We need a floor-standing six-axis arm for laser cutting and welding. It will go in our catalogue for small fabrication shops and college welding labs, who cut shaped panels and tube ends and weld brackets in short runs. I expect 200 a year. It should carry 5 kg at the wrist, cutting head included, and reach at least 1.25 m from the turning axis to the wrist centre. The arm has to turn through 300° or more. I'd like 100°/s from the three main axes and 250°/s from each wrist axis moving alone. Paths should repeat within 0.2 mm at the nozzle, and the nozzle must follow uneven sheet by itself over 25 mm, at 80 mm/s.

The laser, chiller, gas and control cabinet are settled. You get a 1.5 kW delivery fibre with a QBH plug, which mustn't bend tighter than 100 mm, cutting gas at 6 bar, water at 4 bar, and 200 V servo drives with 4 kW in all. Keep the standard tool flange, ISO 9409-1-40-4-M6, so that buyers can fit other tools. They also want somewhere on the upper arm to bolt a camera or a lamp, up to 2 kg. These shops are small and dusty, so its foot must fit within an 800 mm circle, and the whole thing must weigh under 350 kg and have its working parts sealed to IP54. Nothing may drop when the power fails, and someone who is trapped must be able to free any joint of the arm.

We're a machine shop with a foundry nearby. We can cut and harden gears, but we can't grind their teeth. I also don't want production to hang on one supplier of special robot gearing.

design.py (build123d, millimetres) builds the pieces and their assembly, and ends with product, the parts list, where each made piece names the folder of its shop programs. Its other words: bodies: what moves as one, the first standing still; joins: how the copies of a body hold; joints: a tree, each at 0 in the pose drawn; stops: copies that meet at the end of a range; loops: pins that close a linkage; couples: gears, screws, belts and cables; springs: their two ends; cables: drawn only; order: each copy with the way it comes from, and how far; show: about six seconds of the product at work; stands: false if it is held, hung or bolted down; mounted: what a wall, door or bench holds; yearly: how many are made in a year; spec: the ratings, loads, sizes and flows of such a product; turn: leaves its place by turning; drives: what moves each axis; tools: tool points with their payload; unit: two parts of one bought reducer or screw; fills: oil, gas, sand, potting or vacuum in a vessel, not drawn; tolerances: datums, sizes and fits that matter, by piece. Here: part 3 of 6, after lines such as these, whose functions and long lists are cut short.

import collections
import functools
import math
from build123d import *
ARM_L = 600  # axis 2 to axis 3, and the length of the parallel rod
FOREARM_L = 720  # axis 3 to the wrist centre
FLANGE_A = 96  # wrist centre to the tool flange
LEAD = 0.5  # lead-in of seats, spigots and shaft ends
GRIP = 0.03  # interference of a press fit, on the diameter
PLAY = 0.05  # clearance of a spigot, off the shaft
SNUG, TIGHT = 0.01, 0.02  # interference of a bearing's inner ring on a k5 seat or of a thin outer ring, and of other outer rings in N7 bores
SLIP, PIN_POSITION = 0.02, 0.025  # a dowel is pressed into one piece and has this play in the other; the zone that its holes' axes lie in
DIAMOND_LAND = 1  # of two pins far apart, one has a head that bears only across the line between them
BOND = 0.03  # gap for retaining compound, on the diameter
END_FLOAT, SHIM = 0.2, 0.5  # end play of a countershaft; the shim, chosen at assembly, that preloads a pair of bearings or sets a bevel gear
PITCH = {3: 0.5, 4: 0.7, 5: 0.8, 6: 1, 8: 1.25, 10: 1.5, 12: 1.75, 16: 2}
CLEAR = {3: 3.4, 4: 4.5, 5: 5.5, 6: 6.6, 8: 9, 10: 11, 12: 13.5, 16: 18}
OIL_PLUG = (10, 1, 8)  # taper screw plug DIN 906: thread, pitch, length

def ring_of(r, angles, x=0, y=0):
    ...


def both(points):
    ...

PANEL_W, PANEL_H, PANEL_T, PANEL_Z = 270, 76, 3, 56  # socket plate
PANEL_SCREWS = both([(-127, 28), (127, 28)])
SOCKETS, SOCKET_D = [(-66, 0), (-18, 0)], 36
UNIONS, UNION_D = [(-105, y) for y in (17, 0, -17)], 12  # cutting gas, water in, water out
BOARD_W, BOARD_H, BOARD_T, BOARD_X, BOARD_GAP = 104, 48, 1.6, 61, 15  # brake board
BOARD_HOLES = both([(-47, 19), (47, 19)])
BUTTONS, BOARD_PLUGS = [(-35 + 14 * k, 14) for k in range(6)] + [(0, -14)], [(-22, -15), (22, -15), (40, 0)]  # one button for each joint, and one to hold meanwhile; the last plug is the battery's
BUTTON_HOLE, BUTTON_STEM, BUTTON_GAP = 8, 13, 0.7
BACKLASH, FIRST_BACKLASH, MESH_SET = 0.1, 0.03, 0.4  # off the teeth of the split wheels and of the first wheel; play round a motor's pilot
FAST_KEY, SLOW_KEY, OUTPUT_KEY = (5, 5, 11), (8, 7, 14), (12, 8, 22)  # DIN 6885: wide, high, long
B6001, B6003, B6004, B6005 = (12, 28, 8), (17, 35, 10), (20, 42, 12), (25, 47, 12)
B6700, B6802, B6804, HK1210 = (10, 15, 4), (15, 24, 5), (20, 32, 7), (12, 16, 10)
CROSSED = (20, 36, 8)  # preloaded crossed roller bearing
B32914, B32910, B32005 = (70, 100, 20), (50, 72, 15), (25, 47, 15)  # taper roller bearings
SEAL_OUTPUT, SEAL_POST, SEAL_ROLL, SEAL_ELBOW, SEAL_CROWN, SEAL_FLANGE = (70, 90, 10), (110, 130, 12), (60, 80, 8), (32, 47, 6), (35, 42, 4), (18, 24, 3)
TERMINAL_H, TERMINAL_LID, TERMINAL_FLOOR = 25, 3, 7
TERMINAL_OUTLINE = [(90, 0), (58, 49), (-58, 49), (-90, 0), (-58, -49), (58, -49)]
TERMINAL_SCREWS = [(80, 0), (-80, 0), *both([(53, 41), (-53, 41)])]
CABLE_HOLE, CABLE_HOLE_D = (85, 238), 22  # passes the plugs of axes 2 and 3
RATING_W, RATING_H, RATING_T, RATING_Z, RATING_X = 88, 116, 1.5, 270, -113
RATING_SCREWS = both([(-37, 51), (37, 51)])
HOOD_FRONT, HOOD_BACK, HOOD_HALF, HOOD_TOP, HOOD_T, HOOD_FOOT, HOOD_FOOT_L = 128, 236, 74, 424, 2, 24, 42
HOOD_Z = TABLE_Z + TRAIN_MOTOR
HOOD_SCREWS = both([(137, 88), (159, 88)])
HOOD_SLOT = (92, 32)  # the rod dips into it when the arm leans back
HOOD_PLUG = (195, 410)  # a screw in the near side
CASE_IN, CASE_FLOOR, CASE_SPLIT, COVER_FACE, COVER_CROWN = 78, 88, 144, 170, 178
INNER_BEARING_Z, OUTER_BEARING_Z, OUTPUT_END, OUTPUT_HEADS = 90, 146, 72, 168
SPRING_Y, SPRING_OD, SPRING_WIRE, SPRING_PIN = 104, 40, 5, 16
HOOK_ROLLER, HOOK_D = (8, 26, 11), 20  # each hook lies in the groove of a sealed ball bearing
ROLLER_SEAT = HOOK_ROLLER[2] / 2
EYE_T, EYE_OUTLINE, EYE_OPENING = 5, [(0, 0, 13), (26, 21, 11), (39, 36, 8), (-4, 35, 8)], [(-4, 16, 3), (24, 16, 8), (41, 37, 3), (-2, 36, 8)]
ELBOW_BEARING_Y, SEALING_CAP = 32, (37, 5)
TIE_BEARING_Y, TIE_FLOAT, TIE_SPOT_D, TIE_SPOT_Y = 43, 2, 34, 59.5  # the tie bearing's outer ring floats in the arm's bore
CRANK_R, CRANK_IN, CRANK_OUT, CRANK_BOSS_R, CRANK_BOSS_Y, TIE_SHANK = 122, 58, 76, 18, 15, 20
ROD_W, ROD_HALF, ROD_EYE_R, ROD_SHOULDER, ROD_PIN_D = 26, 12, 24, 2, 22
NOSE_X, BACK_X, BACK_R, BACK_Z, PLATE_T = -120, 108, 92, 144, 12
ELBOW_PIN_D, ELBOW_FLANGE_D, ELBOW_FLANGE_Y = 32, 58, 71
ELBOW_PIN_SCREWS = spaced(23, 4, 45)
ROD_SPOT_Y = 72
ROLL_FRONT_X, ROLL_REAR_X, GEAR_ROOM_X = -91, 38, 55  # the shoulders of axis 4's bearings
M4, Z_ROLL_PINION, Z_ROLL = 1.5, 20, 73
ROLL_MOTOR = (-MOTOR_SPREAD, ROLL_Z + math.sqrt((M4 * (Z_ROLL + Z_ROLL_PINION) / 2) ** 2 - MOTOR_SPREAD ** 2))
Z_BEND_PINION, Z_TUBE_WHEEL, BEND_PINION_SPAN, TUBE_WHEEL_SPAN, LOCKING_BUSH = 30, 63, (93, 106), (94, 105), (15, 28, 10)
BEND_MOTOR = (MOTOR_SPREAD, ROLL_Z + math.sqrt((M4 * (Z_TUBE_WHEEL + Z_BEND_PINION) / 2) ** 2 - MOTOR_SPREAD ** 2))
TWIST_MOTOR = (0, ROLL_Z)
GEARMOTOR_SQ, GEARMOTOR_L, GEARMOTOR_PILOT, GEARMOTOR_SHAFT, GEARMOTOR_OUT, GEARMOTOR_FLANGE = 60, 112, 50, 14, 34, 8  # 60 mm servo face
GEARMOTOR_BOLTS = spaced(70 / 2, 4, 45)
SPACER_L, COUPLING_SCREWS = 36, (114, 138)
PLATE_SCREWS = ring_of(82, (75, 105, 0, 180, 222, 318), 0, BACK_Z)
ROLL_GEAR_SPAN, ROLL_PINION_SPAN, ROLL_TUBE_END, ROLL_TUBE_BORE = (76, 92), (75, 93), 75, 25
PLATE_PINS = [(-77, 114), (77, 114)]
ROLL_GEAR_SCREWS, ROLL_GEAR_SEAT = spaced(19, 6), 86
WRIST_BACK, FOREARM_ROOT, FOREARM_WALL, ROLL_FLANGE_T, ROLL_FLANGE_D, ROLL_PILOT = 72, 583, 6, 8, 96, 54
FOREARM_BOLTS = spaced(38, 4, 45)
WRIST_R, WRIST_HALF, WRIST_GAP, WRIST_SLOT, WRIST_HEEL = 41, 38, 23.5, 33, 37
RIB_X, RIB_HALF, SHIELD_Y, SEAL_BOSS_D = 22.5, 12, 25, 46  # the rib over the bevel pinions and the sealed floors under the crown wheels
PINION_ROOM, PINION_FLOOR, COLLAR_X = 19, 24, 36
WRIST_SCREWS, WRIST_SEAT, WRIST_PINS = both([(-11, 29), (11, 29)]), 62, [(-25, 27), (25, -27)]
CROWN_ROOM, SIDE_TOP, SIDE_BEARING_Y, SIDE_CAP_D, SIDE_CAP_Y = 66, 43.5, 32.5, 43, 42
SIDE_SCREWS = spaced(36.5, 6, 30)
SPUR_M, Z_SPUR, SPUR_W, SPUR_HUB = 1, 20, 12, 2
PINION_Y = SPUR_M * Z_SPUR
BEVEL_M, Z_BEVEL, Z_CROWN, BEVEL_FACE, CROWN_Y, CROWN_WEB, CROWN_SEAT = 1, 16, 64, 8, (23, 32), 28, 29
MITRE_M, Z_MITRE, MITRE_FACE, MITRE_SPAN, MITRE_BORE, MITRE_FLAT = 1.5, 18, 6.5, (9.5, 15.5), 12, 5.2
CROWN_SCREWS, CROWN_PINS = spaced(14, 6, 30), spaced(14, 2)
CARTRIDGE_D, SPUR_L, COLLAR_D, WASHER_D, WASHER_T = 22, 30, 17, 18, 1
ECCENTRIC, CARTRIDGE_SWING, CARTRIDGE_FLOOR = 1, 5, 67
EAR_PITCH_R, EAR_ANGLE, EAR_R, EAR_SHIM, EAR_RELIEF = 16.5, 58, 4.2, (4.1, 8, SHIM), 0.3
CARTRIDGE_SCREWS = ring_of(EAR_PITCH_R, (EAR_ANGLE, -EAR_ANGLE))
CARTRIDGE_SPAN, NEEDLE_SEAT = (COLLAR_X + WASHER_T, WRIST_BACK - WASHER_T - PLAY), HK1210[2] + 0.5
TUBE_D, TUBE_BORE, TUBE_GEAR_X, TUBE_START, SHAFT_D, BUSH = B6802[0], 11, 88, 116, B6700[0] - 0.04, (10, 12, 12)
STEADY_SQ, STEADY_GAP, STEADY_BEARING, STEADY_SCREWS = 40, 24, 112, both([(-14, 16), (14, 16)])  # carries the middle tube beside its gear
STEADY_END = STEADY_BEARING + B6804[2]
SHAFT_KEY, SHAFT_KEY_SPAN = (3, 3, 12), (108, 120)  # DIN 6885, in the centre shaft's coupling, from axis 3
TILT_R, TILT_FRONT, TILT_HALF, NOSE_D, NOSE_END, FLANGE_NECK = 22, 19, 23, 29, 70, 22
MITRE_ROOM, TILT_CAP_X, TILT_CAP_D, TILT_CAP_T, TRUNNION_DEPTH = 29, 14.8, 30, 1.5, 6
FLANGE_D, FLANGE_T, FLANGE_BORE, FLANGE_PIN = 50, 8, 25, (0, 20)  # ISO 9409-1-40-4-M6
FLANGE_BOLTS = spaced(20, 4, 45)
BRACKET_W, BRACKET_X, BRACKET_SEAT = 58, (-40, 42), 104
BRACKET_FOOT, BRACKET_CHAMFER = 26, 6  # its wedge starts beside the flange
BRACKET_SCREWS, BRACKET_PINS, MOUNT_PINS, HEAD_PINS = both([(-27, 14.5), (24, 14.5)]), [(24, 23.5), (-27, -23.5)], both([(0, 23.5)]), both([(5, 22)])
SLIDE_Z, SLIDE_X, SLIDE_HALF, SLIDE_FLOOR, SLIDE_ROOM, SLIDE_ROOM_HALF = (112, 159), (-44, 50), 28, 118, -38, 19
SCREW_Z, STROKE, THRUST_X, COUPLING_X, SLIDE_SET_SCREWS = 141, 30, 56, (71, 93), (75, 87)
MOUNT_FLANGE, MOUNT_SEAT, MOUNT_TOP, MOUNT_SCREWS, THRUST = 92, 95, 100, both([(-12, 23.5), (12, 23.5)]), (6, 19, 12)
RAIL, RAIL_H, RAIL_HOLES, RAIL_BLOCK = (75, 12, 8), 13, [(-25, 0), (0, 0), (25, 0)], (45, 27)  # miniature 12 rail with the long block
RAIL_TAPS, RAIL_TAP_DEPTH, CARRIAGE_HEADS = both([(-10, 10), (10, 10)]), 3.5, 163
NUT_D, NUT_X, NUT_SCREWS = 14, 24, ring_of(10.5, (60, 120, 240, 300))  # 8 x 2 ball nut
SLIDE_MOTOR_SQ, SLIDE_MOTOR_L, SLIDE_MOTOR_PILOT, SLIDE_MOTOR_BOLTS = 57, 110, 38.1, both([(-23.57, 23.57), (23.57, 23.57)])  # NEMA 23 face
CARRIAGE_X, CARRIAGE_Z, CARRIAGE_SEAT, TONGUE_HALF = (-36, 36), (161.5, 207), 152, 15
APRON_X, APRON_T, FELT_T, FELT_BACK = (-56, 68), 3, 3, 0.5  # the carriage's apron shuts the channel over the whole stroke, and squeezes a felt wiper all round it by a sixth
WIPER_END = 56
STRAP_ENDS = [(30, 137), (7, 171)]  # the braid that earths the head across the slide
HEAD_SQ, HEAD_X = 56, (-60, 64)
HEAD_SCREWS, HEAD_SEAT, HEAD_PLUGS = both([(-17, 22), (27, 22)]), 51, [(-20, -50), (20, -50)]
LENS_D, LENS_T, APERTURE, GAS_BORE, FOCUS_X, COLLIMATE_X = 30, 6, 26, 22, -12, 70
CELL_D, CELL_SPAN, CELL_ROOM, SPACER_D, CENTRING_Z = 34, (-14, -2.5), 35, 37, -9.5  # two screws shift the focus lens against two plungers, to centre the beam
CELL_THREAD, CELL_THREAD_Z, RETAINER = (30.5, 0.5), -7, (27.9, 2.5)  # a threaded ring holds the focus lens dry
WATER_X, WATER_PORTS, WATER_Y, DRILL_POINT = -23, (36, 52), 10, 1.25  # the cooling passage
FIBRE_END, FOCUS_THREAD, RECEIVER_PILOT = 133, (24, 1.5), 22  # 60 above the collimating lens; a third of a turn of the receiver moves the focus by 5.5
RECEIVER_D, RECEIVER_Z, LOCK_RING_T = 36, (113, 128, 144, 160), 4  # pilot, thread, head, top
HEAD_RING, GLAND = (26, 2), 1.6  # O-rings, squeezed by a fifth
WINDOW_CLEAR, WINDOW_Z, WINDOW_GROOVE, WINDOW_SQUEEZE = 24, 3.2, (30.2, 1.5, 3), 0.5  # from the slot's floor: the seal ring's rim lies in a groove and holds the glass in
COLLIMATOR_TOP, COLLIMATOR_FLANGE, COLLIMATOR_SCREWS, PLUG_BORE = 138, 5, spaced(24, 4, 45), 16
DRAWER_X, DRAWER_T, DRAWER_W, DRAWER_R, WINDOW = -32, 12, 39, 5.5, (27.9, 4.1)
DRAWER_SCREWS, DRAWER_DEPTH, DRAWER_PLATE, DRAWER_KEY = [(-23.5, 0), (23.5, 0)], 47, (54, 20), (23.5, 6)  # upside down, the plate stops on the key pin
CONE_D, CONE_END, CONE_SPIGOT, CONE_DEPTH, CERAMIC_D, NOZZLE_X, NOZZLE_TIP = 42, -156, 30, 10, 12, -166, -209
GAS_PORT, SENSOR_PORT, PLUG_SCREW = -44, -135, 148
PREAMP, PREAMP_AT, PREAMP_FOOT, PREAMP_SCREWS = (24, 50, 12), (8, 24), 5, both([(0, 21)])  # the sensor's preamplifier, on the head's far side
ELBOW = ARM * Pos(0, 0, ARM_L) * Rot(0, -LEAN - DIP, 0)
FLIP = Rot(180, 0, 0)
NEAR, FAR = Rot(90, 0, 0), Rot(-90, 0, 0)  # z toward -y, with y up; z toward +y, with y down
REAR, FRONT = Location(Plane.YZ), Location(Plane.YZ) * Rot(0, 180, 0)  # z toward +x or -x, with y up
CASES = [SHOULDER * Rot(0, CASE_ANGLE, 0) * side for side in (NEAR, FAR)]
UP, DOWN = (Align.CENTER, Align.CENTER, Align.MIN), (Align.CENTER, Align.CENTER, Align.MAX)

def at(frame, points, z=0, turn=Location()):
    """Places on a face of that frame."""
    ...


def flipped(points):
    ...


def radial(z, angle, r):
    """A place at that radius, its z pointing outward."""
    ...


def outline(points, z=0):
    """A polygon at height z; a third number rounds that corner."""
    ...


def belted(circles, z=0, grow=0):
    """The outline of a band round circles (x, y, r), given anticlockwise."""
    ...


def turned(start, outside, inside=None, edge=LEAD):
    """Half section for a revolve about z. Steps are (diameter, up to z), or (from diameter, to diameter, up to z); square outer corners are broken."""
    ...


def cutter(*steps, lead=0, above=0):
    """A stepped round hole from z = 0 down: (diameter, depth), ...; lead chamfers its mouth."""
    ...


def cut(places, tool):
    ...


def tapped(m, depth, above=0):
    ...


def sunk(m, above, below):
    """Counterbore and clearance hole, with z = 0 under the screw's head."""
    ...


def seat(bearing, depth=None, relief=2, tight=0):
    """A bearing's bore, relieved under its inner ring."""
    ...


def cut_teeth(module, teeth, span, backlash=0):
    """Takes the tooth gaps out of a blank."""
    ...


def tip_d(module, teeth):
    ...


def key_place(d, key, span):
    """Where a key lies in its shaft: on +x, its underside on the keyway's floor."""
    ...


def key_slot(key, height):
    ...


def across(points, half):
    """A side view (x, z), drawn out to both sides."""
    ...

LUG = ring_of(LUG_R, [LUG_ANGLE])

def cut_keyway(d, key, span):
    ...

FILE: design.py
def make_terminal_lid():
    with BuildPart() as lid:
        with BuildSketch():
            add(outline([(*p, 8) for p in TERMINAL_OUTLINE]))
            with Locations(*TERMINAL_SCREWS):
                Circle(CLEAR[4] / 2, mode=Mode.SUBTRACT)
        extrude(amount=TERMINAL_LID)
    return lid.part


# ================================================================ plates and hood
def plate(w, h, t, r, holes):
    with BuildPart() as part:
        with BuildSketch():
            RectangleRounded(w, h, r)
            for d, points in holes:
                with Locations(*points):
                    Circle(d / 2, mode=Mode.SUBTRACT)
        extrude(amount=t)
    return part.part


def on_board(points):
    return [(BOARD_X + x, y) for x, y in points]


def make_socket_plate():
    return plate(PANEL_W, PANEL_H, PANEL_T, 5, [(CLEAR[5], PANEL_SCREWS), (SOCKET_D + 0.4, SOCKETS), (UNION_D + 0.4, UNIONS), (CLEAR[3], on_board(BOARD_HOLES)), (BUTTON_HOLE, on_board(BUTTONS))])


def make_brake_board():
    return plate(BOARD_W, BOARD_H, BOARD_T, 2, [(3.2, BOARD_HOLES)])


def make_rating_plate():
    return plate(RATING_W, RATING_H, RATING_T, 5, [(CLEAR[3], RATING_SCREWS)])


def make_lifting_eye():
    with BuildPart() as eye:
        with BuildSketch():
            add(belted(EYE_OUTLINE))
            Circle(CLEAR[8] / 2, mode=Mode.SUBTRACT)
            add(outline(EYE_OPENING), mode=Mode.SUBTRACT)
        extrude(amount=EYE_T)
    return eye.part


def make_hood():
    t, r, low = HOOD_T, 2 * HOOD_T, HOOD_Z + 2 * HOOD_T
    with BuildPart() as hood:
        extrude(outline([(HOOD_FRONT, -HOOD_HALF), (HOOD_BACK, -HOOD_HALF, r), (HOOD_BACK, HOOD_HALF, r), (HOOD_FRONT, HOOD_HALF), (HOOD_FRONT, HOOD_HALF - t),
                         (HOOD_BACK - t, HOOD_HALF - t, t), (HOOD_BACK - t, t - HOOD_HALF, t), (HOOD_FRONT, t - HOOD_HALF)], low), amount=HOOD_TOP - r - 2 - low)
        add(across([(HOOD_BACK, HOOD_TOP - 10), (HOOD_BACK, HOOD_TOP, r), (HOOD_FRONT, HOOD_TOP), (HOOD_FRONT, HOOD_TOP - t), (HOOD_BACK - t, HOOD_TOP - t, t), (HOOD_BACK - t, HOOD_TOP - 10)], HOOD_HALF - r - 2))
        for side in (1, -1):
            with Locations((HOOD_FRONT, side * (HOOD_HALF - t / 2), HOOD_TOP)):
                Box(HOOD_BACK - r - 2 - HOOD_FRONT, t, 10, align=(Align.MIN, Align.CENTER, Align.MAX))
            foot = [(HOOD_HALF - t, low + 2), (HOOD_HALF - t, HOOD_Z, r), (HOOD_HALF + HOOD_FOOT, HOOD_Z), (HOOD_HALF + HOOD_FOOT, HOOD_Z + t), (HOOD_HALF, HOOD_Z + t, t), (HOOD_HALF, low + 2)]
            extrude(outline([(side * p[0], *p[1:]) for p in foot], HOOD_FRONT).moved(REAR), amount=HOOD_FOOT_L, dir=(1, 0, 0))
        cut(at(Location(), HOOD_SCREWS, HOOD_Z + t), cutter((CLEAR[6], t)))
        cut(at(NEAR, [HOOD_PLUG], HOOD_HALF), cutter((4, t)))
        with BuildSketch(Plane.XY.offset(HOOD_TOP)):
            with Locations((HOOD_FRONT, 0)):
                RectangleRounded(2 * HOOD_SLOT[0], HOOD_SLOT[1], 5)
        extrude(amount=-t, mode=Mode.SUBTRACT)
    return hood.part


# ================================================================ linkage and springs
def revolved(start, outside, inside=None, edge=LEAD):
    with BuildPart() as part:
        revolve(turned(start, outside, inside, edge), Axis.Z)
    return part.part


def make_tie_pin():
    return revolved(TIE_BEARING_Y, [(B6005[0] + SNUG, TIE_BEARING_Y + B6005[2]), (B6005[0] + 5, TIE_SPOT_Y), (TIE_SHANK + GRIP, OUTPUT_END - 1)])


def make_rod():
    with BuildPart() as rod:
        with BuildSketch(Plane.XY.offset(-ROD_HALF)) as plan:
            with Locations((0, 0), (ARM_L, 0)):
                Circle(ROD_EYE_R)
            Rectangle(ARM_L, ROD_W, align=(Align.MIN, Align.CENTER))
            fillet([v for v in plan.vertices() if abs(abs(v.Y) - ROD_W / 2) < 0.01], 30)
        extrude(amount=2 * ROD_HALF)
        for side in (Location(), FLIP):
            cut(at(side, [(0, 0), (ARM_L, 0)], ROD_HALF), seat(B6003, relief=ROD_SHOULDER + 1, tight=TIGHT))
    return rod.part


def make_crank_pin():
    return revolved(-CRANK_BOSS_Y, [(ROD_PIN_D, -ROD_HALF), (B6003[0], CRANK_BOSS_Y + 10)], [(CLEAR[10], CRANK_BOSS_Y + 10)])


def make_crank_spacer():
    return revolved(ROD_HALF, [(ROD_PIN_D, CRANK_BOSS_Y)], [(B6003[0] + 0.1, CRANK_BOSS_Y)], 0.3)


def make_distance_ring():
    """Between the inner rings in a rod's eye, so that the screw's pull passes by the balls."""
    return revolved(-ROD_SHOULDER, [(ROD_PIN_D, ROD_SHOULDER)], [(B6003[0] + 0.1, ROD_SHOULDER)], 0.3)


def make_rod_pin():
    with BuildPart() as pin:
        revolve(turned(-32, [(B6003[0], ROD_HALF), (ROD_PIN_D - PLAY, ROD_SPOT_Y), (32, ROD_SPOT_Y + 4)]), Axis.Z)
        cut([Pos(0, 0, -32) * FLIP], tapped(10, 20))
    return pin.part


def make_rod_sleeve():
    return revolved(ROD_HALF, [(ROD_PIN_D - PLAY, ROD_SPOT_Y), (32, ROD_SPOT_Y + 4)], [(B6003[0] + PLAY, 34), (CLEAR[10], ROD_SPOT_Y + 4)])


def elbow_pin_blank():
    return revolved(ELBOW_BEARING_Y + SHIM, [(B32005[0], ELBOW_BEARING_Y + SHIM + B32005[2]), (ELBOW_PIN_D - PLAY, ELBOW_FLANGE_Y), (ELBOW_FLANGE_D, ELBOW_FLANGE_Y + 6), (SPRING_PIN, SPRING_Y - ROLLER_SEAT)])


def make_elbow_pin():
    with BuildPart() as pin:
        add(elbow_pin_blank())
        cut(at(Location(), ELBOW_PIN_SCREWS, ELBOW_FLANGE_Y + 6), cutter((CLEAR[5], 6)))
        cut([(0, 0, SPRING_Y - ROLLER_SEAT)], tapped(8, 12))
    return pin.part


def spring_pin_blank():
    return revolved(SPRING_Y + ROLLER_SEAT, [(SPRING_PIN, SPRING_Y + 12), (SPRING_PIN + 2, CASE_SPLIT - EYE_T)])


def make_spring_pin():
    with BuildPart() as pin:
        add(spring_pin_blank())
        cut([(0, 0, CASE_SPLIT - EYE_T)], cutter((8, CASE_SPLIT - EYE_T - SPRING_Y)))
    return pin.part


SPRING_ENDS = [[(CASES[k] * Pos(LUG[0][0], side * LUG[0][1], SPRING_Y)).position, (ELBOW * Pos(0, -side * SPRING_Y, 0)).position] for k, side in enumerate((1, -1))]
SPRING_HOOK = (HOOK_D + SPRING_WIRE) / 2  # each hook lies in its roller's groove, so far beyond the pin's middle
SPRING_L = (SPRING_ENDS[0][1] - SPRING_ENDS[0][0]).length + 2 * SPRING_HOOK
SPRING_FREE, SPRING_COILS = 360, 58  # 2.55 N/mm, from 265 to 630 N: the pair takes about 205 N m, 64% of the shoulder's greatest moment


def make_spring():
    """The coils as a tube, and a loop at each end as far as the middle of its wire"""
    mean, r = SPRING_OD - SPRING_WIRE, SPRING_WIRE / 2
    with BuildPart() as spring:
        revolve(turned(mean - r, [(SPRING_OD, SPRING_L - mean + r)], [(mean - SPRING_WIRE, SPRING_L - mean + r)], 0), Axis.Z)
        with Locations((0, 0, mean), (0, 0, SPRING_L - mean)):
            Box(mean, SPRING_WIRE + 1, SPRING_WIRE + 1)
        with Locations((0, 0, mean / 2), (0, 0, SPRING_L - mean / 2)):
            Torus(mean / 2, r, rotation=(90, 0, 0))
        Box(2 * SPRING_OD, 2 * SPRING_OD, SPRING_L, align=UP, mode=Mode.INTERSECT)
    return spring.part


# ================================================================ drive of axes 4 to 6
WRIST_MOTORS = [ROLL_MOTOR, BEND_MOTOR, TWIST_MOTOR]
PLATE_FACE = BACK_X + PLATE_T
SPACER_PORT = NEAR * Pos(0, COUPLING_SCREWS[1] - PLATE_FACE, GEARMOTOR_SQ / 2)  # way to the coupling's screw, closed by a blanking screw


def make_motor_plate():
    with BuildPart() as plate:
        with Locations((0, BACK_Z, BACK_X)):
            Cylinder(BACK_R, PLATE_T, align=UP)
        cut(at(Location(), [TWIST_MOTOR], PLATE_FACE), cutter((GEARMOTOR_PILOT, PLATE_T), lead=LEAD))
        cut(at(Location(), [ROLL_MOTOR, BEND_MOTOR], PLATE_FACE), cutter((GEARMOTOR_PILOT + MESH_SET, PLATE_T), lead=LEAD))
        for motor in WRIST_MOTORS:
            cut(at(Pos(*motor), GEARMOTOR_BOLTS, PLATE_FACE), cutter((5, PLATE_T)))
        cut(at(Location(), PLATE_SCREWS, BACK_X + 7), sunk(5, 6, 8))
        cut(at(Location(), PLATE_PINS, PLATE_FACE), cutter((6, PLATE_T), lead=LEAD))
    return plate.part


def make_motor_spacer():
    with BuildPart() as spacer:
        with BuildSketch():
            RectangleRounded(GEARMOTOR_SQ, GEARMOTOR_SQ, 4)
        extrude(amount=SPACER_L)
        Cylinder((GEARMOTOR_PILOT - PLAY) / 2, 3, align=DOWN)
        cut([(0, 0, SPACER_L)], cutter((GEARMOTOR_PILOT, 4), (40, SPACER_L + 3), lead=LEAD))
        cut(at(Location(), GEARMOTOR_BOLTS, SPACER_L), cutter((CLEAR[5], SPACER_L)))
        cut([SPACER_PORT], cutter((6, 14)))
    return spacer.part


def gearmotor_pinion(teeth, span):
    """Slides on the keyed shaft, and is bonded."""
    end = BACK_X + 4
    with BuildPart() as pinion:
        revolve(turned(span[0], [(tip_d(M4, teeth), span[1]), (24, end)], [(GEARMOTOR_SHAFT + BOND, end)]), Axis.Z)
        cut_teeth(M4, teeth, span)
        cut_keyway(GEARMOTOR_SHAFT, FAST_KEY, (span[0], end))
    return pinion.part


def make_roll_pinion():
    return gearmotor_pinion(Z_ROLL_PINION, ROLL_PINION_SPAN)


def make_bend_pinion():
    return gearmotor_pinion(Z_BEND_PINION, BEND_PINION_SPAN)


def make_tube_wheel():
    """Stops on the middle tube's bearing; a locking bush in its recess clamps it."""
    low, top = TUBE_WHEEL_SPAN
    with BuildPart() as wheel:
        revolve(turned(ROLL_GEAR_SPAN[1], [(17.5, low - 1), (LOCKING_BUSH[1] + 8, low), (tip_d(M4, Z_TUBE_WHEEL), top)], [(TUBE_D + BOND, top - LOCKING_BUSH[2]), (LOCKING_BUSH[1], top)], 0.3), Axis.Z)
        cut_teeth(M4, Z_TUBE_WHEEL, TUBE_WHEEL_SPAN)
    return wheel.part

def make_roll_gear():
    top = ROLL_GEAR_SPAN[1]
    with BuildPart() as gear:
        revolve(turned(ROLL_REAR_X + B32910[2] + SHIM, [(B32910[0] + 8, ROLL_GEAR_SPAN[0]), (tip_d(M4, Z_ROLL), top)], [(B32910[0] + PLAY, ROLL_TUBE_END), (20, top - B6802[2]), (B6802[1] - SNUG, top)]), Axis.Z)
        cut_teeth(M4, Z_ROLL, ROLL_GEAR_SPAN)
        cut(at(Location(), ROLL_GEAR_SCREWS, ROLL_GEAR_SEAT), sunk(5, 7, 12))
    return gear.part


def make_roll_tube():
    """Along the forearm from the wrist centre."""
    d, front, end = B32910[0], FOREARM_L + ROLL_FRONT_X, FOREARM_L + ROLL_TUBE_END
    with BuildPart() as tube:
        revolve(turned(FOREARM_ROOT - 5, [(ROLL_PILOT - PLAY, FOREARM_ROOT), (ROLL_FLANGE_D, FOREARM_ROOT + ROLL_FLANGE_T), (SEAL_ROLL[0], front - B32910[2]), (d, end)], [(ROLL_TUBE_BORE, end)]), Axis.Z)
        cut(at(Location(), FOREARM_BOLTS, FOREARM_ROOT + ROLL_FLANGE_T), cutter((CLEAR[8], ROLL_FLANGE_T)))
        cut(at(Location(), ROLL_GEAR_SCREWS, end), tapped(5, 16))
    return tube.part


TUBE_END, SHAFT_SPAN = FOREARM_L + TUBE_WHEEL_SPAN[1] + 2, (WRIST_BACK - B6700[2], FOREARM_L + PLATE_FACE + SPACER_L - GEARMOTOR_OUT - 1)


def make_middle_tube():
    return revolved(TUBE_START, [(TUBE_D, TUBE_END)], [(TUBE_BORE, TUBE_END)], 0)


CENTRE_KEY = Pos(0, 0, FOREARM_L) * key_place(SHAFT_D, SHAFT_KEY, SHAFT_KEY_SPAN)


def make_centre_shaft():
    with BuildPart() as shaft:
        revolve(turned(SHAFT_SPAN[0], [(SHAFT_D, SHAFT_SPAN[1])], edge=0), Axis.Z)
        cut([CENTRE_KEY], key_slot(SHAFT_KEY, SHAFT_KEY[1]))
    return shaft.part


def make_tube_gear():
    span, end, journal, socket = (TUBE_GEAR_X, TUBE_GEAR_X + SPUR_W), TUBE_START + 22, B6804[0] + SNUG, TUBE_D - GRIP
    with BuildPart() as gear:
        revolve(turned(span[0], [(tip_d(SPUR_M, Z_SPUR), span[1]), (16, STEADY_BEARING), (journal, end - LEAD), (journal, journal - 2 * LEAD, end)],
                       [(BUSH[1], span[1]), (TUBE_BORE, TUBE_START), (socket, end - LEAD), (socket, socket + 2 * LEAD, end)], 0), Axis.Z)
        cut_teeth(SPUR_M, Z_SPUR, span)
    return gear.part


def make_centre_gear():
    span = (WRIST_BACK + SPUR_HUB, WRIST_BACK + SPUR_HUB + SPUR_W)
    with BuildPart() as gear:
        revolve(turned(WRIST_BACK, [(11.6, span[0]), (tip_d(SPUR_M, Z_SPUR), span[1])], [(SHAFT_D - GRIP, span[1])], 0), Axis.Z)
        cut_teeth(SPUR_M, Z_SPUR, span)
    return gear.part


def make_pinion_gear():
    with BuildPart() as gear:
        revolve(turned(0, [(COLLAR_D, SPUR_HUB), (tip_d(SPUR_M, Z_SPUR), SPUR_HUB + SPUR_W), (COLLAR_D, SPUR_L)], [(HK1210[0] - GRIP, SPUR_L)], 0.3), Axis.Z)
        cut_teeth(SPUR_M, Z_SPUR, (SPUR_HUB, SPUR_HUB + SPUR_W))
    return gear.part


def make_tube_steady():
    """Stands on the wrist fork, astride the spur gears."""
    with BuildPart() as steady:
        with BuildSketch(Plane.XY.offset(WRIST_BACK)):
            RectangleRounded(STEADY_SQ, STEADY_SQ, 3)
        extrude(amount=STEADY_END - WRIST_BACK)
        with Locations((0, 0, STEADY_BEARING - 2)):
            Box(STEADY_SQ, STEADY_GAP, STEADY_BEARING - WRIST_BACK, align=DOWN, mode=Mode.SUBTRACT)
        cut([(0, 0, STEADY_END)], seat(B6804, tight=TIGHT))
        cut(at(Location(), STEADY_SCREWS, STEADY_END), cutter((CLEAR[4], STEADY_END - WRIST_BACK)))
    return steady.part


# ================================================================ wrist
SEAL_BOSS_Y = WRIST_GAP + SEAL_CROWN[2]
CARTRIDGE_SEATS = [Rot(0, 0, angle) * Pos(PINION_Y, ECCENTRIC) for angle in (180, 0)]


def flange_plan(z, swing, grow=0):
    """A cartridge's two ears, each drawn out by that angle either way."""
    ears = ring_of(EAR_PITCH_R, [side * EAR_ANGLE + more for side in (-1, 1) for more in (-swing, swing)])
    return belted([(0, 0, CARTRIDGE_D / 2 - 0.6), *[(x, y, EAR_R) for x, y in ears]], z, grow)


def make_wrist_fork():
    with BuildPart() as fork:
        with BuildSketch(Plane.XZ.offset(-WRIST_HALF)) as side:
            Circle(WRIST_R)
            add(outline([(0, -10), (WRIST_BACK, -WRIST_HEEL), (WRIST_BACK, WRIST_HEEL), (0, 10)]))
            fillet([v for v in side.vertices() if 10 < v.X < WRIST_R - 1], 10)
        extrude(amount=2 * WRIST_HALF)
        with Locations((RIB_X, 0, 0)):
            Box(3 * WRIST_R, 2 * WRIST_GAP, 3 * WRIST_R, align=(Align.MAX, Align.CENTER, Align.CENTER), mode=Mode.SUBTRACT)
        with BuildSketch(Plane.YZ.offset(RIB_X)):
            with Locations(*both([(0, RIB_HALF + WRIST_R / 2)])):
                RectangleRounded(2 * WRIST_GAP, WRIST_R, 10.5)
        extrude(amount=WRIST_SLOT - RIB_X, mode=Mode.SUBTRACT)
        for face in (NEAR, FAR):
            cut([face * Pos(0, 0, WRIST_HALF)], cutter((CROWN_ROOM, WRIST_HALF - SEAL_BOSS_Y), (SEAL_CROWN[1], WRIST_HALF - WRIST_GAP + 1), lead=LEAD))
            with BuildSketch(Plane(face).offset(SHIELD_Y)):  # the trough that the crown's teeth run in
                Circle(CROWN_ROOM / 2 - 0.2)
                Circle(SEAL_BOSS_D / 2, mode=Mode.SUBTRACT)
            extrude(amount=SEAL_BOSS_Y - SHIELD_Y, mode=Mode.SUBTRACT)
            cut(at(face, SIDE_SCREWS, WRIST_HALF), tapped(3, 8))
        for place in CARTRIDGE_SEATS:
            cut([REAR * place * Pos(0, 0, WRIST_BACK)], cutter((CARTRIDGE_D, WRIST_BACK - COLLAR_X + 1), lead=0.3))
            cut([REAR * place * Pos(0, -ECCENTRIC, COLLAR_X)], cutter((PINION_ROOM, COLLAR_X - PINION_FLOOR)))
            cut([REAR * place], Solid.extrude(flange_plan(CARTRIDGE_FLOOR, 2 * CARTRIDGE_SWING, 0.4), (0, 0, WRIST_BACK - CARTRIDGE_FLOOR)))
            cut(at(REAR * place, CARTRIDGE_SCREWS, CARTRIDGE_FLOOR), tapped(4, 10))
        cut([REAR * Pos(0, 0, WRIST_BACK)], cutter((B6700[1], B6700[2]), (13, B6700[2] + 1), lead=0.3))
        cut(at(REAR, WRIST_PINS, WRIST_BACK), cutter((4, 6), lead=0.3))
        cut(at(REAR, STEADY_SCREWS, WRIST_BACK), tapped(4, 10))
        cut(at(FRONT, WRIST_SCREWS, -WRIST_SEAT), sunk(5, WRIST_SEAT - WRIST_SLOT + 1, 11))
    return fork.part


def cartridge_blank():
    return revolved(CARTRIDGE_SPAN[0], [(CARTRIDGE_D - TIGHT, CARTRIDGE_FLOOR + SHIM), (2 * (EAR_PITCH_R + EAR_R) + 1, CARTRIDGE_SPAN[1])], edge=0.3)


def make_cartridge(stock=0):
    (start, end), bore, under = CARTRIDGE_SPAN, HK1210[1] - TIGHT - 2 * stock, CARTRIDGE_FLOOR + SHIM
    with BuildPart() as cartridge:
        revolve(turned(start, [(CARTRIDGE_D - TIGHT - 0.6, CARTRIDGE_D - TIGHT, start + 0.3), (CARTRIDGE_D - TIGHT, under - EAR_RELIEF), (CARTRIDGE_D - 1.5, under)], edge=0), Axis.Z)
        with BuildSketch(Plane.XY.offset(under)):
            add(flange_plan(0, CARTRIDGE_SWING))
            for side in (1, -1):
                SlotArc(Edge.make_circle(EAR_PITCH_R, start_angle=side * EAR_ANGLE - CARTRIDGE_SWING, end_angle=side * EAR_ANGLE + CARTRIDGE_SWING), CLEAR[4], mode=Mode.SUBTRACT)
        extrude(amount=end - under)
        cut([Pos(0, -ECCENTRIC, end), Pos(0, -ECCENTRIC, start) * FLIP], cutter((bore, NEEDLE_SEAT), (HK1210[0] + 1, end - start), lead=0.3 + stock))
    return cartridge.part


def make_side_cover():
    with BuildPart() as cover:
        revolve(turned(SIDE_BEARING_Y, [(CROWN_ROOM - PLAY, WRIST_HALF), (2 * WRIST_R, SIDE_TOP)], [(CROSSED[1] + BOND, SIDE_BEARING_Y + CROSSED[2]), (CROSSED[1] - 5, SIDE_CAP_Y), (SIDE_CAP_D + 0.3, SIDE_TOP)]), Axis.Z)
        cut(at(Location(), SIDE_SCREWS, SIDE_TOP - 3), cutter((6, 3), (CLEAR[3], SIDE_TOP - WRIST_HALF)).moved(Pos(0, 0, 3)))
    return cover.part


def make_wrist_cap():
    return revolved(0, [(SIDE_CAP_D, SIDE_TOP - SIDE_CAP_Y)], edge=0)


def make_tilt_cap():
    return revolved(0, [(TILT_CAP_D - 0.2, TILT_CAP_T)], edge=0)


TILT_FAR, JOURNAL_END, NOSE_SEAL = MITRE_SPAN[1] + B6804[2], SIDE_BEARING_Y + CROSSED[2], NOSE_END - SEAL_FLANGE[2]


def make_tilt_housing():
    with BuildPart() as housing:
        with BuildSketch(Plane.XZ.offset(-TILT_FAR)):
            add(belted([(0, 0, TILT_R), (0.1 - TILT_FRONT, NOSE_D / 2 + 0.4, 0.1), (0.1 - TILT_FRONT, -NOSE_D / 2 - 0.4, 0.1)]))
        extrude(amount=TILT_FAR + TILT_HALF)
        with Locations(FRONT):
            Cylinder(NOSE_D / 2, NOSE_END, align=UP)
        cut([FRONT * Pos(0, 0, NOSE_END)], cutter((B6802[1] - SNUG, SEAL_FLANGE[2] + B6802[2]), (20, NOSE_END), lead=LEAD))
        cut([REAR * Pos(0, 0, TILT_R)], cutter((TILT_CAP_D, TILT_R - TILT_CAP_X), (MITRE_ROOM, TILT_R + MITRE_SPAN[1] - 0.5), (B6802[1] - SNUG, TILT_R + MITRE_SPAN[1] + 2 * B6802[2])))
        cut([FAR * Pos(0, 0, TILT_FAR)], cutter((B6804[1], B6804[2]), (MITRE_ROOM + 0.5, TILT_FAR - 6), lead=LEAD))
        cut([NEAR * Pos(0, 0, TILT_HALF)], cutter((CROSSED[0], TRUNNION_DEPTH), lead=LEAD))
        cut(at(NEAR, CROWN_SCREWS, TILT_HALF), tapped(3, 6.8))
        cut(at(NEAR, CROWN_PINS, TILT_HALF), cutter((4, 6), lead=0.3))
    return housing.part


def make_trunnion():
    return revolved(TILT_HALF - TRUNNION_DEPTH, [(CROSSED[0] + GRIP, TILT_HALF), (CROSSED[0], JOURNAL_END)])


def cut_mitre_flat():
    with Locations((MITRE_FLAT, 0, MITRE_SPAN[1] - 1)):
        Box(5, 12, 10, align=(Align.MIN, Align.CENTER, Align.MAX), mode=Mode.SUBTRACT)


def make_twist_shaft():
    with BuildPart() as shaft:
        revolve(turned(MITRE_SPAN[0], [(MITRE_BORE + GRIP, MITRE_SPAN[1] + SHIM), (B6804[0] + SNUG, CROWN_Y[0]), (CROSSED[0] + GRIP, CROWN_Y[1]), (CROSSED[0], JOURNAL_END)], edge=0.3), Axis.Z)
        cut_mitre_flat()
    return shaft.part


def make_flange():
    with BuildPart() as flange:
        revolve(turned(MITRE_SPAN[0] + 0.2, [(MITRE_BORE + GRIP, MITRE_SPAN[1]), (B6802[0] + SNUG, NOSE_SEAL), (SEAL_FLANGE[0], NOSE_END + 1), (FLANGE_NECK, FLANGE_A - FLANGE_T), (FLANGE_D, FLANGE_A)], [(0, FLANGE_A - 4), (FLANGE_BORE, FLANGE_A)], 0.3), Axis.Z)
        cut_mitre_flat()
        cut([Pos(0, 0, MITRE_SPAN[0] + 0.2) * FLIP], tapped(5, 12.5))
        cut(at(Location(), FLANGE_BOLTS, FLANGE_A), cutter((6, FLANGE_T)))
        cut([(*FLANGE_PIN, FLANGE_A)], cutter((6, FLANGE_T), lead=0.3))
    return flange.part


# ================================================================ slide and cutting head
def block(x, half, z, mode=Mode.ADD):
    with Locations((x[0], 0, z[0])):
        Box(x[1] - x[0], 2 * half, z[1] - z[0], align=(Align.MIN, Align.CENTER, Align.MIN), mode=mode)


SCREW_AXIS = Pos(0, 0, SCREW_Z) * Rot(0, 90, 0)  # z along the slide, x toward the flange


def tool_pin_hole(play=0):
    return cutter((4 + play, 6), lead=0.3)


def make_tool_bracket():
    (low, high), top = BRACKET_X, SLIDE_Z[0]
    with BuildPart() as bracket:
        add(across([(low, top), (low, FLANGE_A + BRACKET_CHAMFER), (low + BRACKET_CHAMFER, FLANGE_A), (BRACKET_FOOT, FLANGE_A), (high, top - 2), (high, top)], BRACKET_W / 2))
        with Locations((0, 0, FLANGE_A)):
            Cylinder((FLANGE_BORE - PLAY) / 2, 3, align=DOWN)
        cut(at(Location(), FLANGE_BOLTS, BRACKET_SEAT), sunk(6, 9, 9))
        cut([Pos(*FLANGE_PIN, FLANGE_A) * FLIP], cutter((6, 8), lead=0.3))
        cut(at(Location(), BRACKET_SCREWS, top), tapped(4, 11.5))
        cut(at(Location(), BRACKET_PINS, top), tool_pin_hole())
    return bracket.part


def make_slide_body():
    with BuildPart() as body:
        block(SLIDE_X, SLIDE_HALF, SLIDE_Z)
        extrude(outline([(SLIDE_ROOM, -SLIDE_ROOM_HALF, 5.5), (SLIDE_X[1] + 1, -SLIDE_ROOM_HALF), (SLIDE_X[1] + 1, SLIDE_ROOM_HALF), (SLIDE_ROOM, SLIDE_ROOM_HALF, 5.5)], SLIDE_FLOOR), amount=50, mode=Mode.SUBTRACT)
        cut(at(Location(), RAIL_HOLES, SLIDE_FLOOR), cutter((3, 7)))
        cut(at(Location(), BRACKET_SCREWS, SLIDE_FLOOR), cutter((CLEAR[4], 7)))
        cut(at(SCREW_AXIS, MOUNT_SCREWS, SLIDE_X[1]), tapped(4, 12))
        cut(at(Location(), BRACKET_PINS, SLIDE_Z[0], FLIP), tool_pin_hole(SLIP))
        cut(at(SCREW_AXIS, MOUNT_PINS, SLIDE_X[1]), tool_pin_hole())
        cut(at(NEAR, STRAP_ENDS[:1], SLIDE_HALF), cutter((4, SLIDE_HALF - SLIDE_ROOM_HALF)))
    return body.part


def make_slide_wiper():
    front, half = SLIDE_ROOM - FELT_BACK, SLIDE_ROOM_HALF + FELT_BACK
    side = [(SLIDE_X[0], -SLIDE_HALF), (SLIDE_X[1], -SLIDE_HALF), (SLIDE_X[1], -half), (front, -half, 6)]
    with BuildPart() as wiper:
        extrude(outline(side + [(x, -y, *r) for x, y, *r in side[::-1]]), amount=FELT_T)
    return wiper.part


def make_mount_wiper():
    with BuildPart() as wiper:
        block((SLIDE_X[1], WIPER_END), SLIDE_HALF - 3, (0, FELT_T))
    return wiper.part


COUPLING_WAYS = at(REAR, [(0, z) for z in SLIDE_SET_SCREWS], SCREW_Z - SLIDE_Z[0])  # to the coupling's screws, each shut by a set screw


def make_slide_mount():
    with BuildPart() as mount:
        with BuildSketch(Plane.XY.offset(SLIDE_X[1])):
            with Locations((SCREW_Z - sum(SLIDE_Z) / 2, 0)):
                RectangleRounded(SLIDE_Z[1] - SLIDE_Z[0], 2 * SLIDE_HALF + 1, 3)
        extrude(amount=MOUNT_FLANGE - SLIDE_X[1])
        with BuildSketch(Plane.XY.offset(MOUNT_FLANGE)):
            RectangleRounded(SLIDE_MOTOR_SQ + 1, SLIDE_MOTOR_SQ, 3)
        extrude(amount=MOUNT_TOP - MOUNT_FLANGE)
        cut([(0, 0, MOUNT_TOP)], cutter((SLIDE_MOTOR_PILOT, 3), (22, MOUNT_TOP - THRUST_X - THRUST[2]), (THRUST[1] + BOND, MOUNT_TOP - THRUST_X), (15, MOUNT_TOP - SLIDE_X[1]), lead=0.3))
        cut(at(Location(), SLIDE_MOTOR_BOLTS, MOUNT_TOP), tapped(4, 9))
        cut(COUPLING_WAYS, cutter((4, 8), (3.3, 20)))
        cut(at(Location(), MOUNT_SCREWS, MOUNT_SEAT), cutter((7.5, 5), (CLEAR[4], MOUNT_TOP - SLIDE_X[1])).moved(Pos(0, 0, 5)))
        cut(at(Location(), MOUNT_PINS, SLIDE_X[1], FLIP), tool_pin_hole(SLIP))
    return mount.part


def make_carriage():
    low, high = SLIDE_ROOM + STROKE / 2, SLIDE_X[1] - STROKE / 2
    with BuildPart() as carriage:
        block(CARRIAGE_X, HEAD_SQ / 2, CARRIAGE_Z)
        block(APRON_X, HEAD_SQ / 2, (CARRIAGE_Z[0], CARRIAGE_Z[0] + APRON_T))
        block((low, NUT_X), TONGUE_HALF - 1.5, (SLIDE_FLOOR + RAIL_H, CARRIAGE_SEAT))
        block((low, high), TONGUE_HALF - 1.5, (CARRIAGE_SEAT, CARRIAGE_Z[0]))  # meets the body's end and the mount
        cut([SCREW_AXIS * Pos(0, 0, NUT_X)], cutter((NUT_D, 13), (10.5, NUT_X - low), lead=0.3))
        cut(at(SCREW_AXIS, NUT_SCREWS, NUT_X), tapped(3, 7))
        cut(at(Location(), RAIL_TAPS, CARRIAGE_HEADS), sunk(3, CARRIAGE_Z[1] - CARRIAGE_Z[0], 33))
        cut(at(Location(), HEAD_SCREWS, CARRIAGE_Z[1]), tapped(4, 11))
        cut(at(Location(), HEAD_PINS, CARRIAGE_Z[1]), tool_pin_hole())
        cut(at(NEAR, STRAP_ENDS[1:], HEAD_SQ / 2), tapped(4, 8))
    return carriage.part


HEAD_FRONT = Pos(-HEAD_SQ / 2, 0, 0) * Rot(0, -90, 0)  # z out of the head's front, x up the beam
DRAWER, GAS_SEAT, SENSOR_SEAT = Pos(0, -HEAD_SQ / 2, DRAWER_X) * NEAR, Pos(0, HEAD_SQ / 2, GAS_PORT) * FAR, Pos(0, CONE_D / 2 - 1, SENSOR_PORT) * FAR
WATER_SEATS = at(FAR, [(WATER_X, -z) for z in WATER_PORTS], HEAD_SQ / 2)
PREAMP_SEAT = FAR * Pos(*flipped([PREAMP_AT])[0], HEAD_SQ / 2)
WATER_PLUGS = [Pos(WATER_X, WATER_Y, HEAD_X[1]), NEAR * Pos(WATER_X, WATER_PORTS[1], HEAD_SQ / 2)]
WATER_HOLES = list(zip(WATER_SEATS + WATER_PLUGS, (HEAD_SQ / 2 - WATER_Y + 3, HEAD_SQ / 2 + 1, HEAD_X[1] - WATER_PORTS[0] + 3, HEAD_SQ / 2 + 1)))
CENTRING_ANGLES, SPACER_FOOT = (180, 270, 0, 90), CELL_SPAN[1] + 2 * PLAY  # two screws, two plungers


def make_head_body():
    with BuildPart() as body:
        with BuildSketch(Plane.XY.offset(HEAD_X[0])):
            Rectangle(HEAD_SQ, HEAD_SQ)
        extrude(amount=HEAD_X[1] - HEAD_X[0])
        with BuildSketch(Plane(DRAWER)):
            RectangleRounded(DRAWER_W, DRAWER_T, DRAWER_R)
        extrude(amount=-DRAWER_DEPTH, mode=Mode.SUBTRACT)
        chamfer(body.faces().sort_by(Axis.Y)[0].inner_wires()[0].edges(), 2 * LEAD)  # leads the seal ring in
        cut([(0, 0, HEAD_X[1])], cutter((SPACER_D, HEAD_X[1] - SPACER_FOOT), (CELL_ROOM, HEAD_X[1] - CELL_SPAN[0]), (APERTURE - 1, HEAD_X[1] - DRAWER_X), lead=LEAD))
        cut([Pos(0, 0, HEAD_X[0]) * FLIP], cutter((CONE_SPIGOT, CONE_DEPTH + GLAND), (GAS_BORE, DRAWER_X - HEAD_X[0]), lead=LEAD))
        cut(at(Location(), COLLIMATOR_SCREWS, HEAD_X[1]) + at(Location(), COLLIMATOR_SCREWS, HEAD_X[0], FLIP), tapped(3, 9))
        cut(at(HEAD_FRONT, HEAD_SCREWS, HEAD_SEAT - HEAD_SQ), sunk(4, 6, HEAD_SEAT))
        cut(at(HEAD_FRONT, HEAD_PINS, -HEAD_SQ, FLIP), tool_pin_hole(SLIP))
        cut(at(DRAWER, DRAWER_SCREWS) + at(NEAR, HEAD_PLUGS, HEAD_SQ / 2) + at(PREAMP_SEAT, PREAMP_SCREWS), tapped(3, 7))
        cut(at(DRAWER, [DRAWER_KEY]), cutter((3, 6), lead=0.3))
        cut([radial(CENTRING_Z, angle, HEAD_SQ / 2) for angle in CENTRING_ANGLES], cutter((4, 12)))
        cut([GAS_SEAT], cutter((5, 19)))
        for place, depth in WATER_HOLES:
            cut([place], cutter((5, 7), (4.2, depth)))
            cut([place * Pos(0, 0, -depth) * FLIP], Solid.make_cone(4.2 / 2, 0, DRILL_POINT))
    return body.part


def make_drawer():
    floor, (groove, low, high) = Pos(0, -DRAWER_T / 2, -HEAD_SQ / 2) * NEAR, WINDOW_GROOVE
    with BuildPart() as drawer:
        with BuildSketch():
            RectangleRounded(*DRAWER_PLATE, 2)
        extrude(amount=3)
        with BuildSketch():
            RectangleRounded(DRAWER_W - 0.2, DRAWER_T - 0.2, DRAWER_R)
        extrude(amount=1 - DRAWER_DEPTH)
        cut([floor], cutter((WINDOW[0] + 0.1, WINDOW_Z + WINDOW[1]), (WINDOW_CLEAR, DRAWER_T)))  # ring and gas press the window up on its lip
        cut([floor * Pos(0, 0, -low)], cutter((groove, high - low)))
        cut(at(Location(), [*DRAWER_SCREWS, DRAWER_KEY], 3), cutter((CLEAR[3], 3)))
    return drawer.part


def lens_cell_blank():
    return revolved(CELL_SPAN[0], [(CELL_D, CELL_SPAN[1])], [(APERTURE, FOCUS_X), (LENS_D, CELL_SPAN[1])], 0.3)


def make_lens_cell():
    with BuildPart() as cell:
        add(lens_cell_blank())
        cut([(0, 0, CELL_SPAN[1])], cutter((CELL_THREAD[0], CELL_SPAN[1] - CELL_THREAD_Z)))
    return cell.part


def make_lens_spacer():
    return revolved(SPACER_FOOT, [(SPACER_D - PLAY, HEAD_X[1] - LEAD), (LENS_D - PLAY, COLLIMATE_X)], [(APERTURE - 1, COLLIMATE_X)], 0.3)


THREAD_FOOT = RECEIVER_Z[1] - 2


def collimator_blank():
    core, foot = FOCUS_THREAD[0] - FOCUS_THREAD[1], RECEIVER_Z[0] - 2
    return revolved(HEAD_X[1], [(HEAD_SQ - 1, HEAD_X[1] + COLLIMATOR_FLANGE), (41, RECEIVER_D, COLLIMATOR_TOP)],
                    [(LENS_D, COLLIMATE_X + LENS_T + GLAND), (APERTURE - 1, foot - 0.9), (APERTURE - 1, RECEIVER_PILOT, foot), (RECEIVER_PILOT, THREAD_FOOT - 3), (core, COLLIMATOR_TOP)])


def make_collimator():
    with BuildPart() as tube:
        add(collimator_blank())
        cut([(0, 0, COLLIMATOR_TOP)], cutter((FOCUS_THREAD[0], COLLIMATOR_TOP - THREAD_FOOT)))
        cut(at(Location(), COLLIMATOR_SCREWS, HEAD_X[1] + COLLIMATOR_FLANGE), cutter((CLEAR[3], COLLIMATOR_FLANGE)))
    return tube.part


def make_sensor_cone():
    spigot, top, core = CONE_SPIGOT - PLAY, HEAD_X[0] + CONE_DEPTH, round(CERAMIC_D - PITCH[CERAMIC_D], 1)
    with BuildPart() as cone:
        revolve(turned(CONE_END, [(20, CONE_D, CONE_END + 14), (CONE_D, HEAD_X[0] - COLLIMATOR_FLANGE), (HEAD_SQ - 1, HEAD_X[0]), (spigot, top - LEAD), (spigot, spigot - 2 * LEAD, top)],
                       [(CERAMIC_D, CONE_END + 10), (core, CONE_END + 13), (core, GAS_BORE, CONE_END + 16.5), (GAS_BORE, top)], 0), Axis.Z)
        cut(at(Location(), COLLIMATOR_SCREWS, HEAD_X[0]), cutter((CLEAR[3], COLLIMATOR_FLANGE)))
        cut([SENSOR_SEAT * Pos(0, 0, 1)], cutter((10, 1), (5, 12)))
    return cone.part


# ================================================================ bought parts
SOCKET_HEAD = {3: (5.5, 2.5), 4: (7, 3), 5: (8.5, 4), 6: (10, 5), 8: (13, 6), 10: (16, 8), 12: (18, 10)}
BUTTON_HEAD = {3: (5.7, 1.65, 2), 4: (7.6, 2.2, 2.5), 5: (9.5, 2.75, 3), 6: (10.5, 3.3, 4)}


@functools.cache
def make_screw(standard, m, length):
    with BuildPart() as screw:
        tip = [(0.78 * m, m, 0.12 * m - length), (m, 0)]
        if standard == "ISO4762":
            (d, key), top = SOCKET_HEAD[m], m
            revolve(turned(-length, tip + [(d, 0.9 * m), (d, 0.9 * d, m)], edge=0), Axis.Z)
        elif standard == "ISO7380":
            d, top, key = BUTTON_HEAD[m]
            revolve(turned(-length, tip + [(d, 0.15 * top), (d, 0.9 * d, 0.4 * top), (0.9 * d, 0.5 * d, top)], edge=0), Axis.Z)
        elif standard == "ISO4026":
            key, top = m / 2, 0
            revolve(turned(-length, tip, edge=0), Axis.Z)
        else:
            key = 0
            revolve(turned(-length, tip, edge=0), Axis.Z)
            with BuildSketch():
                RegularPolygon(0.75 * m, 6, major_radius=False)
            extrude(amount=0.625 * m)
        if key:
            with BuildSketch(Plane.XY.offset(top)):
                RegularPolygon(key / 2, 6, major_radius=False)
            extrude(amount=-0.55 * (top or m / 1.4), mode=Mode.SUBTRACT)
    return screw.part


def make_dowel(d, length):
    return revolved(0, [(0.8 * d, d, 0.1 * d), (d, length - 0.1 * d), (d, 0.8 * d, length)], edge=0)


def make_diamond_pin(d, length, head):
    """Its shank is m6. Its head bears on two lands, toward +y and -y, and is relieved along x."""
    with BuildPart() as pin:
        revolve(turned(0, [(0.8 * d, d + SNUG, 0.1 * d), (d + SNUG, length - head), (d - SLIP, length - 0.1 * d), (d - SLIP, 0.8 * d, length)], edge=0), Axis.Z)
        with BuildSketch(Plane.XY.offset(length - head)):
            Rectangle(2 * d, 2 * d)
            add(outline([(DIAMOND_LAND / 2, -d / 2), (0.35 * d, 0), (DIAMOND_LAND / 2, d / 2), (-DIAMOND_LAND / 2, d / 2), (-0.35 * d, 0), (-DIAMOND_LAND / 2, -d / 2)]), mode=Mode.SUBTRACT)
        extrude(amount=head, mode=Mode.SUBTRACT)
    return pin.part


def make_slotted_pin(d, length):
    with BuildPart() as pin:
        revolve(turned(0, [(0.8 * d, d, 0.2 * d), (d, length - 0.2 * d), (d, 0.8 * d, length)], [(0.6 * d, length)], 0), Axis.Z)
        Box(d, 0.12 * d, length, align=(Align.MIN, Align.CENTER, Align.MIN), mode=Mode.SUBTRACT)
    return pin.part


def make_scissor_spring(split):
    """At its fitted length, the coils as a tube"""
    return revolved(0, [(split.coil, split.fitted)], [(split.coil - 2 * split.wire, split.fitted)], 0)


def make_washer(d, big, t):
    return revolved(0, [(big, t)], [(d, t)], 0)


def make_key(key):
    with BuildPart() as part:
        add(key_slot(key, key[1]))
    return part.part


def ball_track(bearing, gap=0, play=0):
    """The balls are drawn as a band in the outer ring, which runs in the inner ring's raceway"""
    d, big, wide = bearing
    land, track = (d + share * (big - d) + gap for share in (0.32, 0.22))
    return [(land, 0.4 * wide + play), (track, 0.6 * wide - play), (land, wide)]


def make_ball_outer(bearing):
    d, big, wide = bearing
    return revolved(0, [(big - 0.6, big, 0.3), (big, wide - 0.3), (big, big - 0.6, wide)], ball_track(bearing, 0.5, 0.05), 0)


def make_ball_inner(bearing):
    return revolved(0, ball_track(bearing), [(bearing[0], bearing[2])], 0)


def make_hook_roller():
    """The outer ring, a little narrower than the inner one, with a round groove for the spring's wire."""
    d, big, wide = HOOK_ROLLER
    *track, (land, _) = ball_track(HOOK_ROLLER, 0.5, 0.05)
    groove = SPRING_WIRE / 2 + 0.1
    with BuildPart() as roller:
        revolve(turned(0.5, [(big, wide - 0.5)], [*track, (land, wide - 0.5)], 0), Axis.Z)
        with Locations((0, 0, wide / 2)):
            Torus(HOOK_D / 2 + groove, groove, mode=Mode.SUBTRACT)
    return roller.part


def make_taper_outer(bearing):
    """Its back lies on z = 0."""
    d, big, wide = bearing
    return revolved(0, [(big - 1, big, 0.5), (big, 0.78 * wide)], [(d + 0.6 * (big - d), d + 0.86 * (big - d), 0.78 * wide)], 0)


def make_taper_inner(bearing):
    """Ring and rollers as one cone; its back lies on the bearing's width."""
    d, big, wide = bearing
    race = lambda z: d + (0.6 + 0.26 * z / 0.78) * (big - d) - 0.08
    return revolved(0.04 * wide, [(d + 0.3 * (big - d), 0.1 * wide), (race(0.1), race(0.78), 0.78 * wide), (d + 0.45 * (big - d), wide)], [(d, wide - 0.5), (d, d + 1, wide)], 0)


def make_seal(seal):
    """The air side lies on z = 0."""
    d, big, w = seal
    r, h = d / 2, (big - d) / 2
    with BuildPart() as ring:
        revolve(outline([(r + a * h, b * w) for a, b in ((0.93, 0), (1, 0.1), (1, 0.9), (0.93, 1), (0.74, 1), (0.72, 0.28), (0.3, 0.28), (0.36, 0.85), (0.23, 0.95), (0, 0.72), (0.2, 0.28), (0.22, 0))]).moved(NEAR), Axis.Z)
    return ring.part


def make_o_ring(size):
    with BuildPart() as ring:
        Torus(sum(size) / 2, size[1] / 2)
    return ring.part


def make_needle_bearing():
    """Cup and needles as one"""
    return revolved(0, [HK1210[1:]], [(HK1210[0] + 0.01, HK1210[2])], 0.3)


def make_lock_nut():
    with BuildPart() as nut:
        with BuildSketch():
            RegularPolygon(5, 6, major_radius=False)
        extrude(amount=3)
        revolve(turned(0, [(10, 12, 0.8), (12, 2.2), (12, 10, 3)], [(THRUST[0], 3)], 0), Axis.Z, mode=Mode.INTERSECT)
    return nut.part


def make_earth_lug():
    with BuildPart() as lug:
        revolve(turned(0, [(10, 0.8)], [(5.3, 0.8)], 0), Axis.Z)
        with Locations((4.4, 0, 0)):
            Box(1.2, 2, 4, align=(Align.MIN, Align.CENTER, Align.MIN))
        with Locations((10.5, 0, 4.8)):
            Cylinder(2.2, 11, rotation=(0, 90, 0))
    return lug.part


def make_cable_bush():
    return revolved(-TERMINAL_FLOOR, [(CABLE_HOLE_D + 0.3, 0), (CABLE_HOLE_D + 4, 2)], [(10, 2)], 0.3)


def make_screw_plug():
    d, _, length = OIL_PLUG
    with BuildPart() as plug:
        revolve(turned(-length, [(d - 1, d, 0.5 - length), (d, 0)], edge=0), Axis.Z)
        with BuildSketch():
            RegularPolygon(2.5, 6, major_radius=False)
        extrude(amount=-4, mode=Mode.SUBTRACT)
    return plug.part
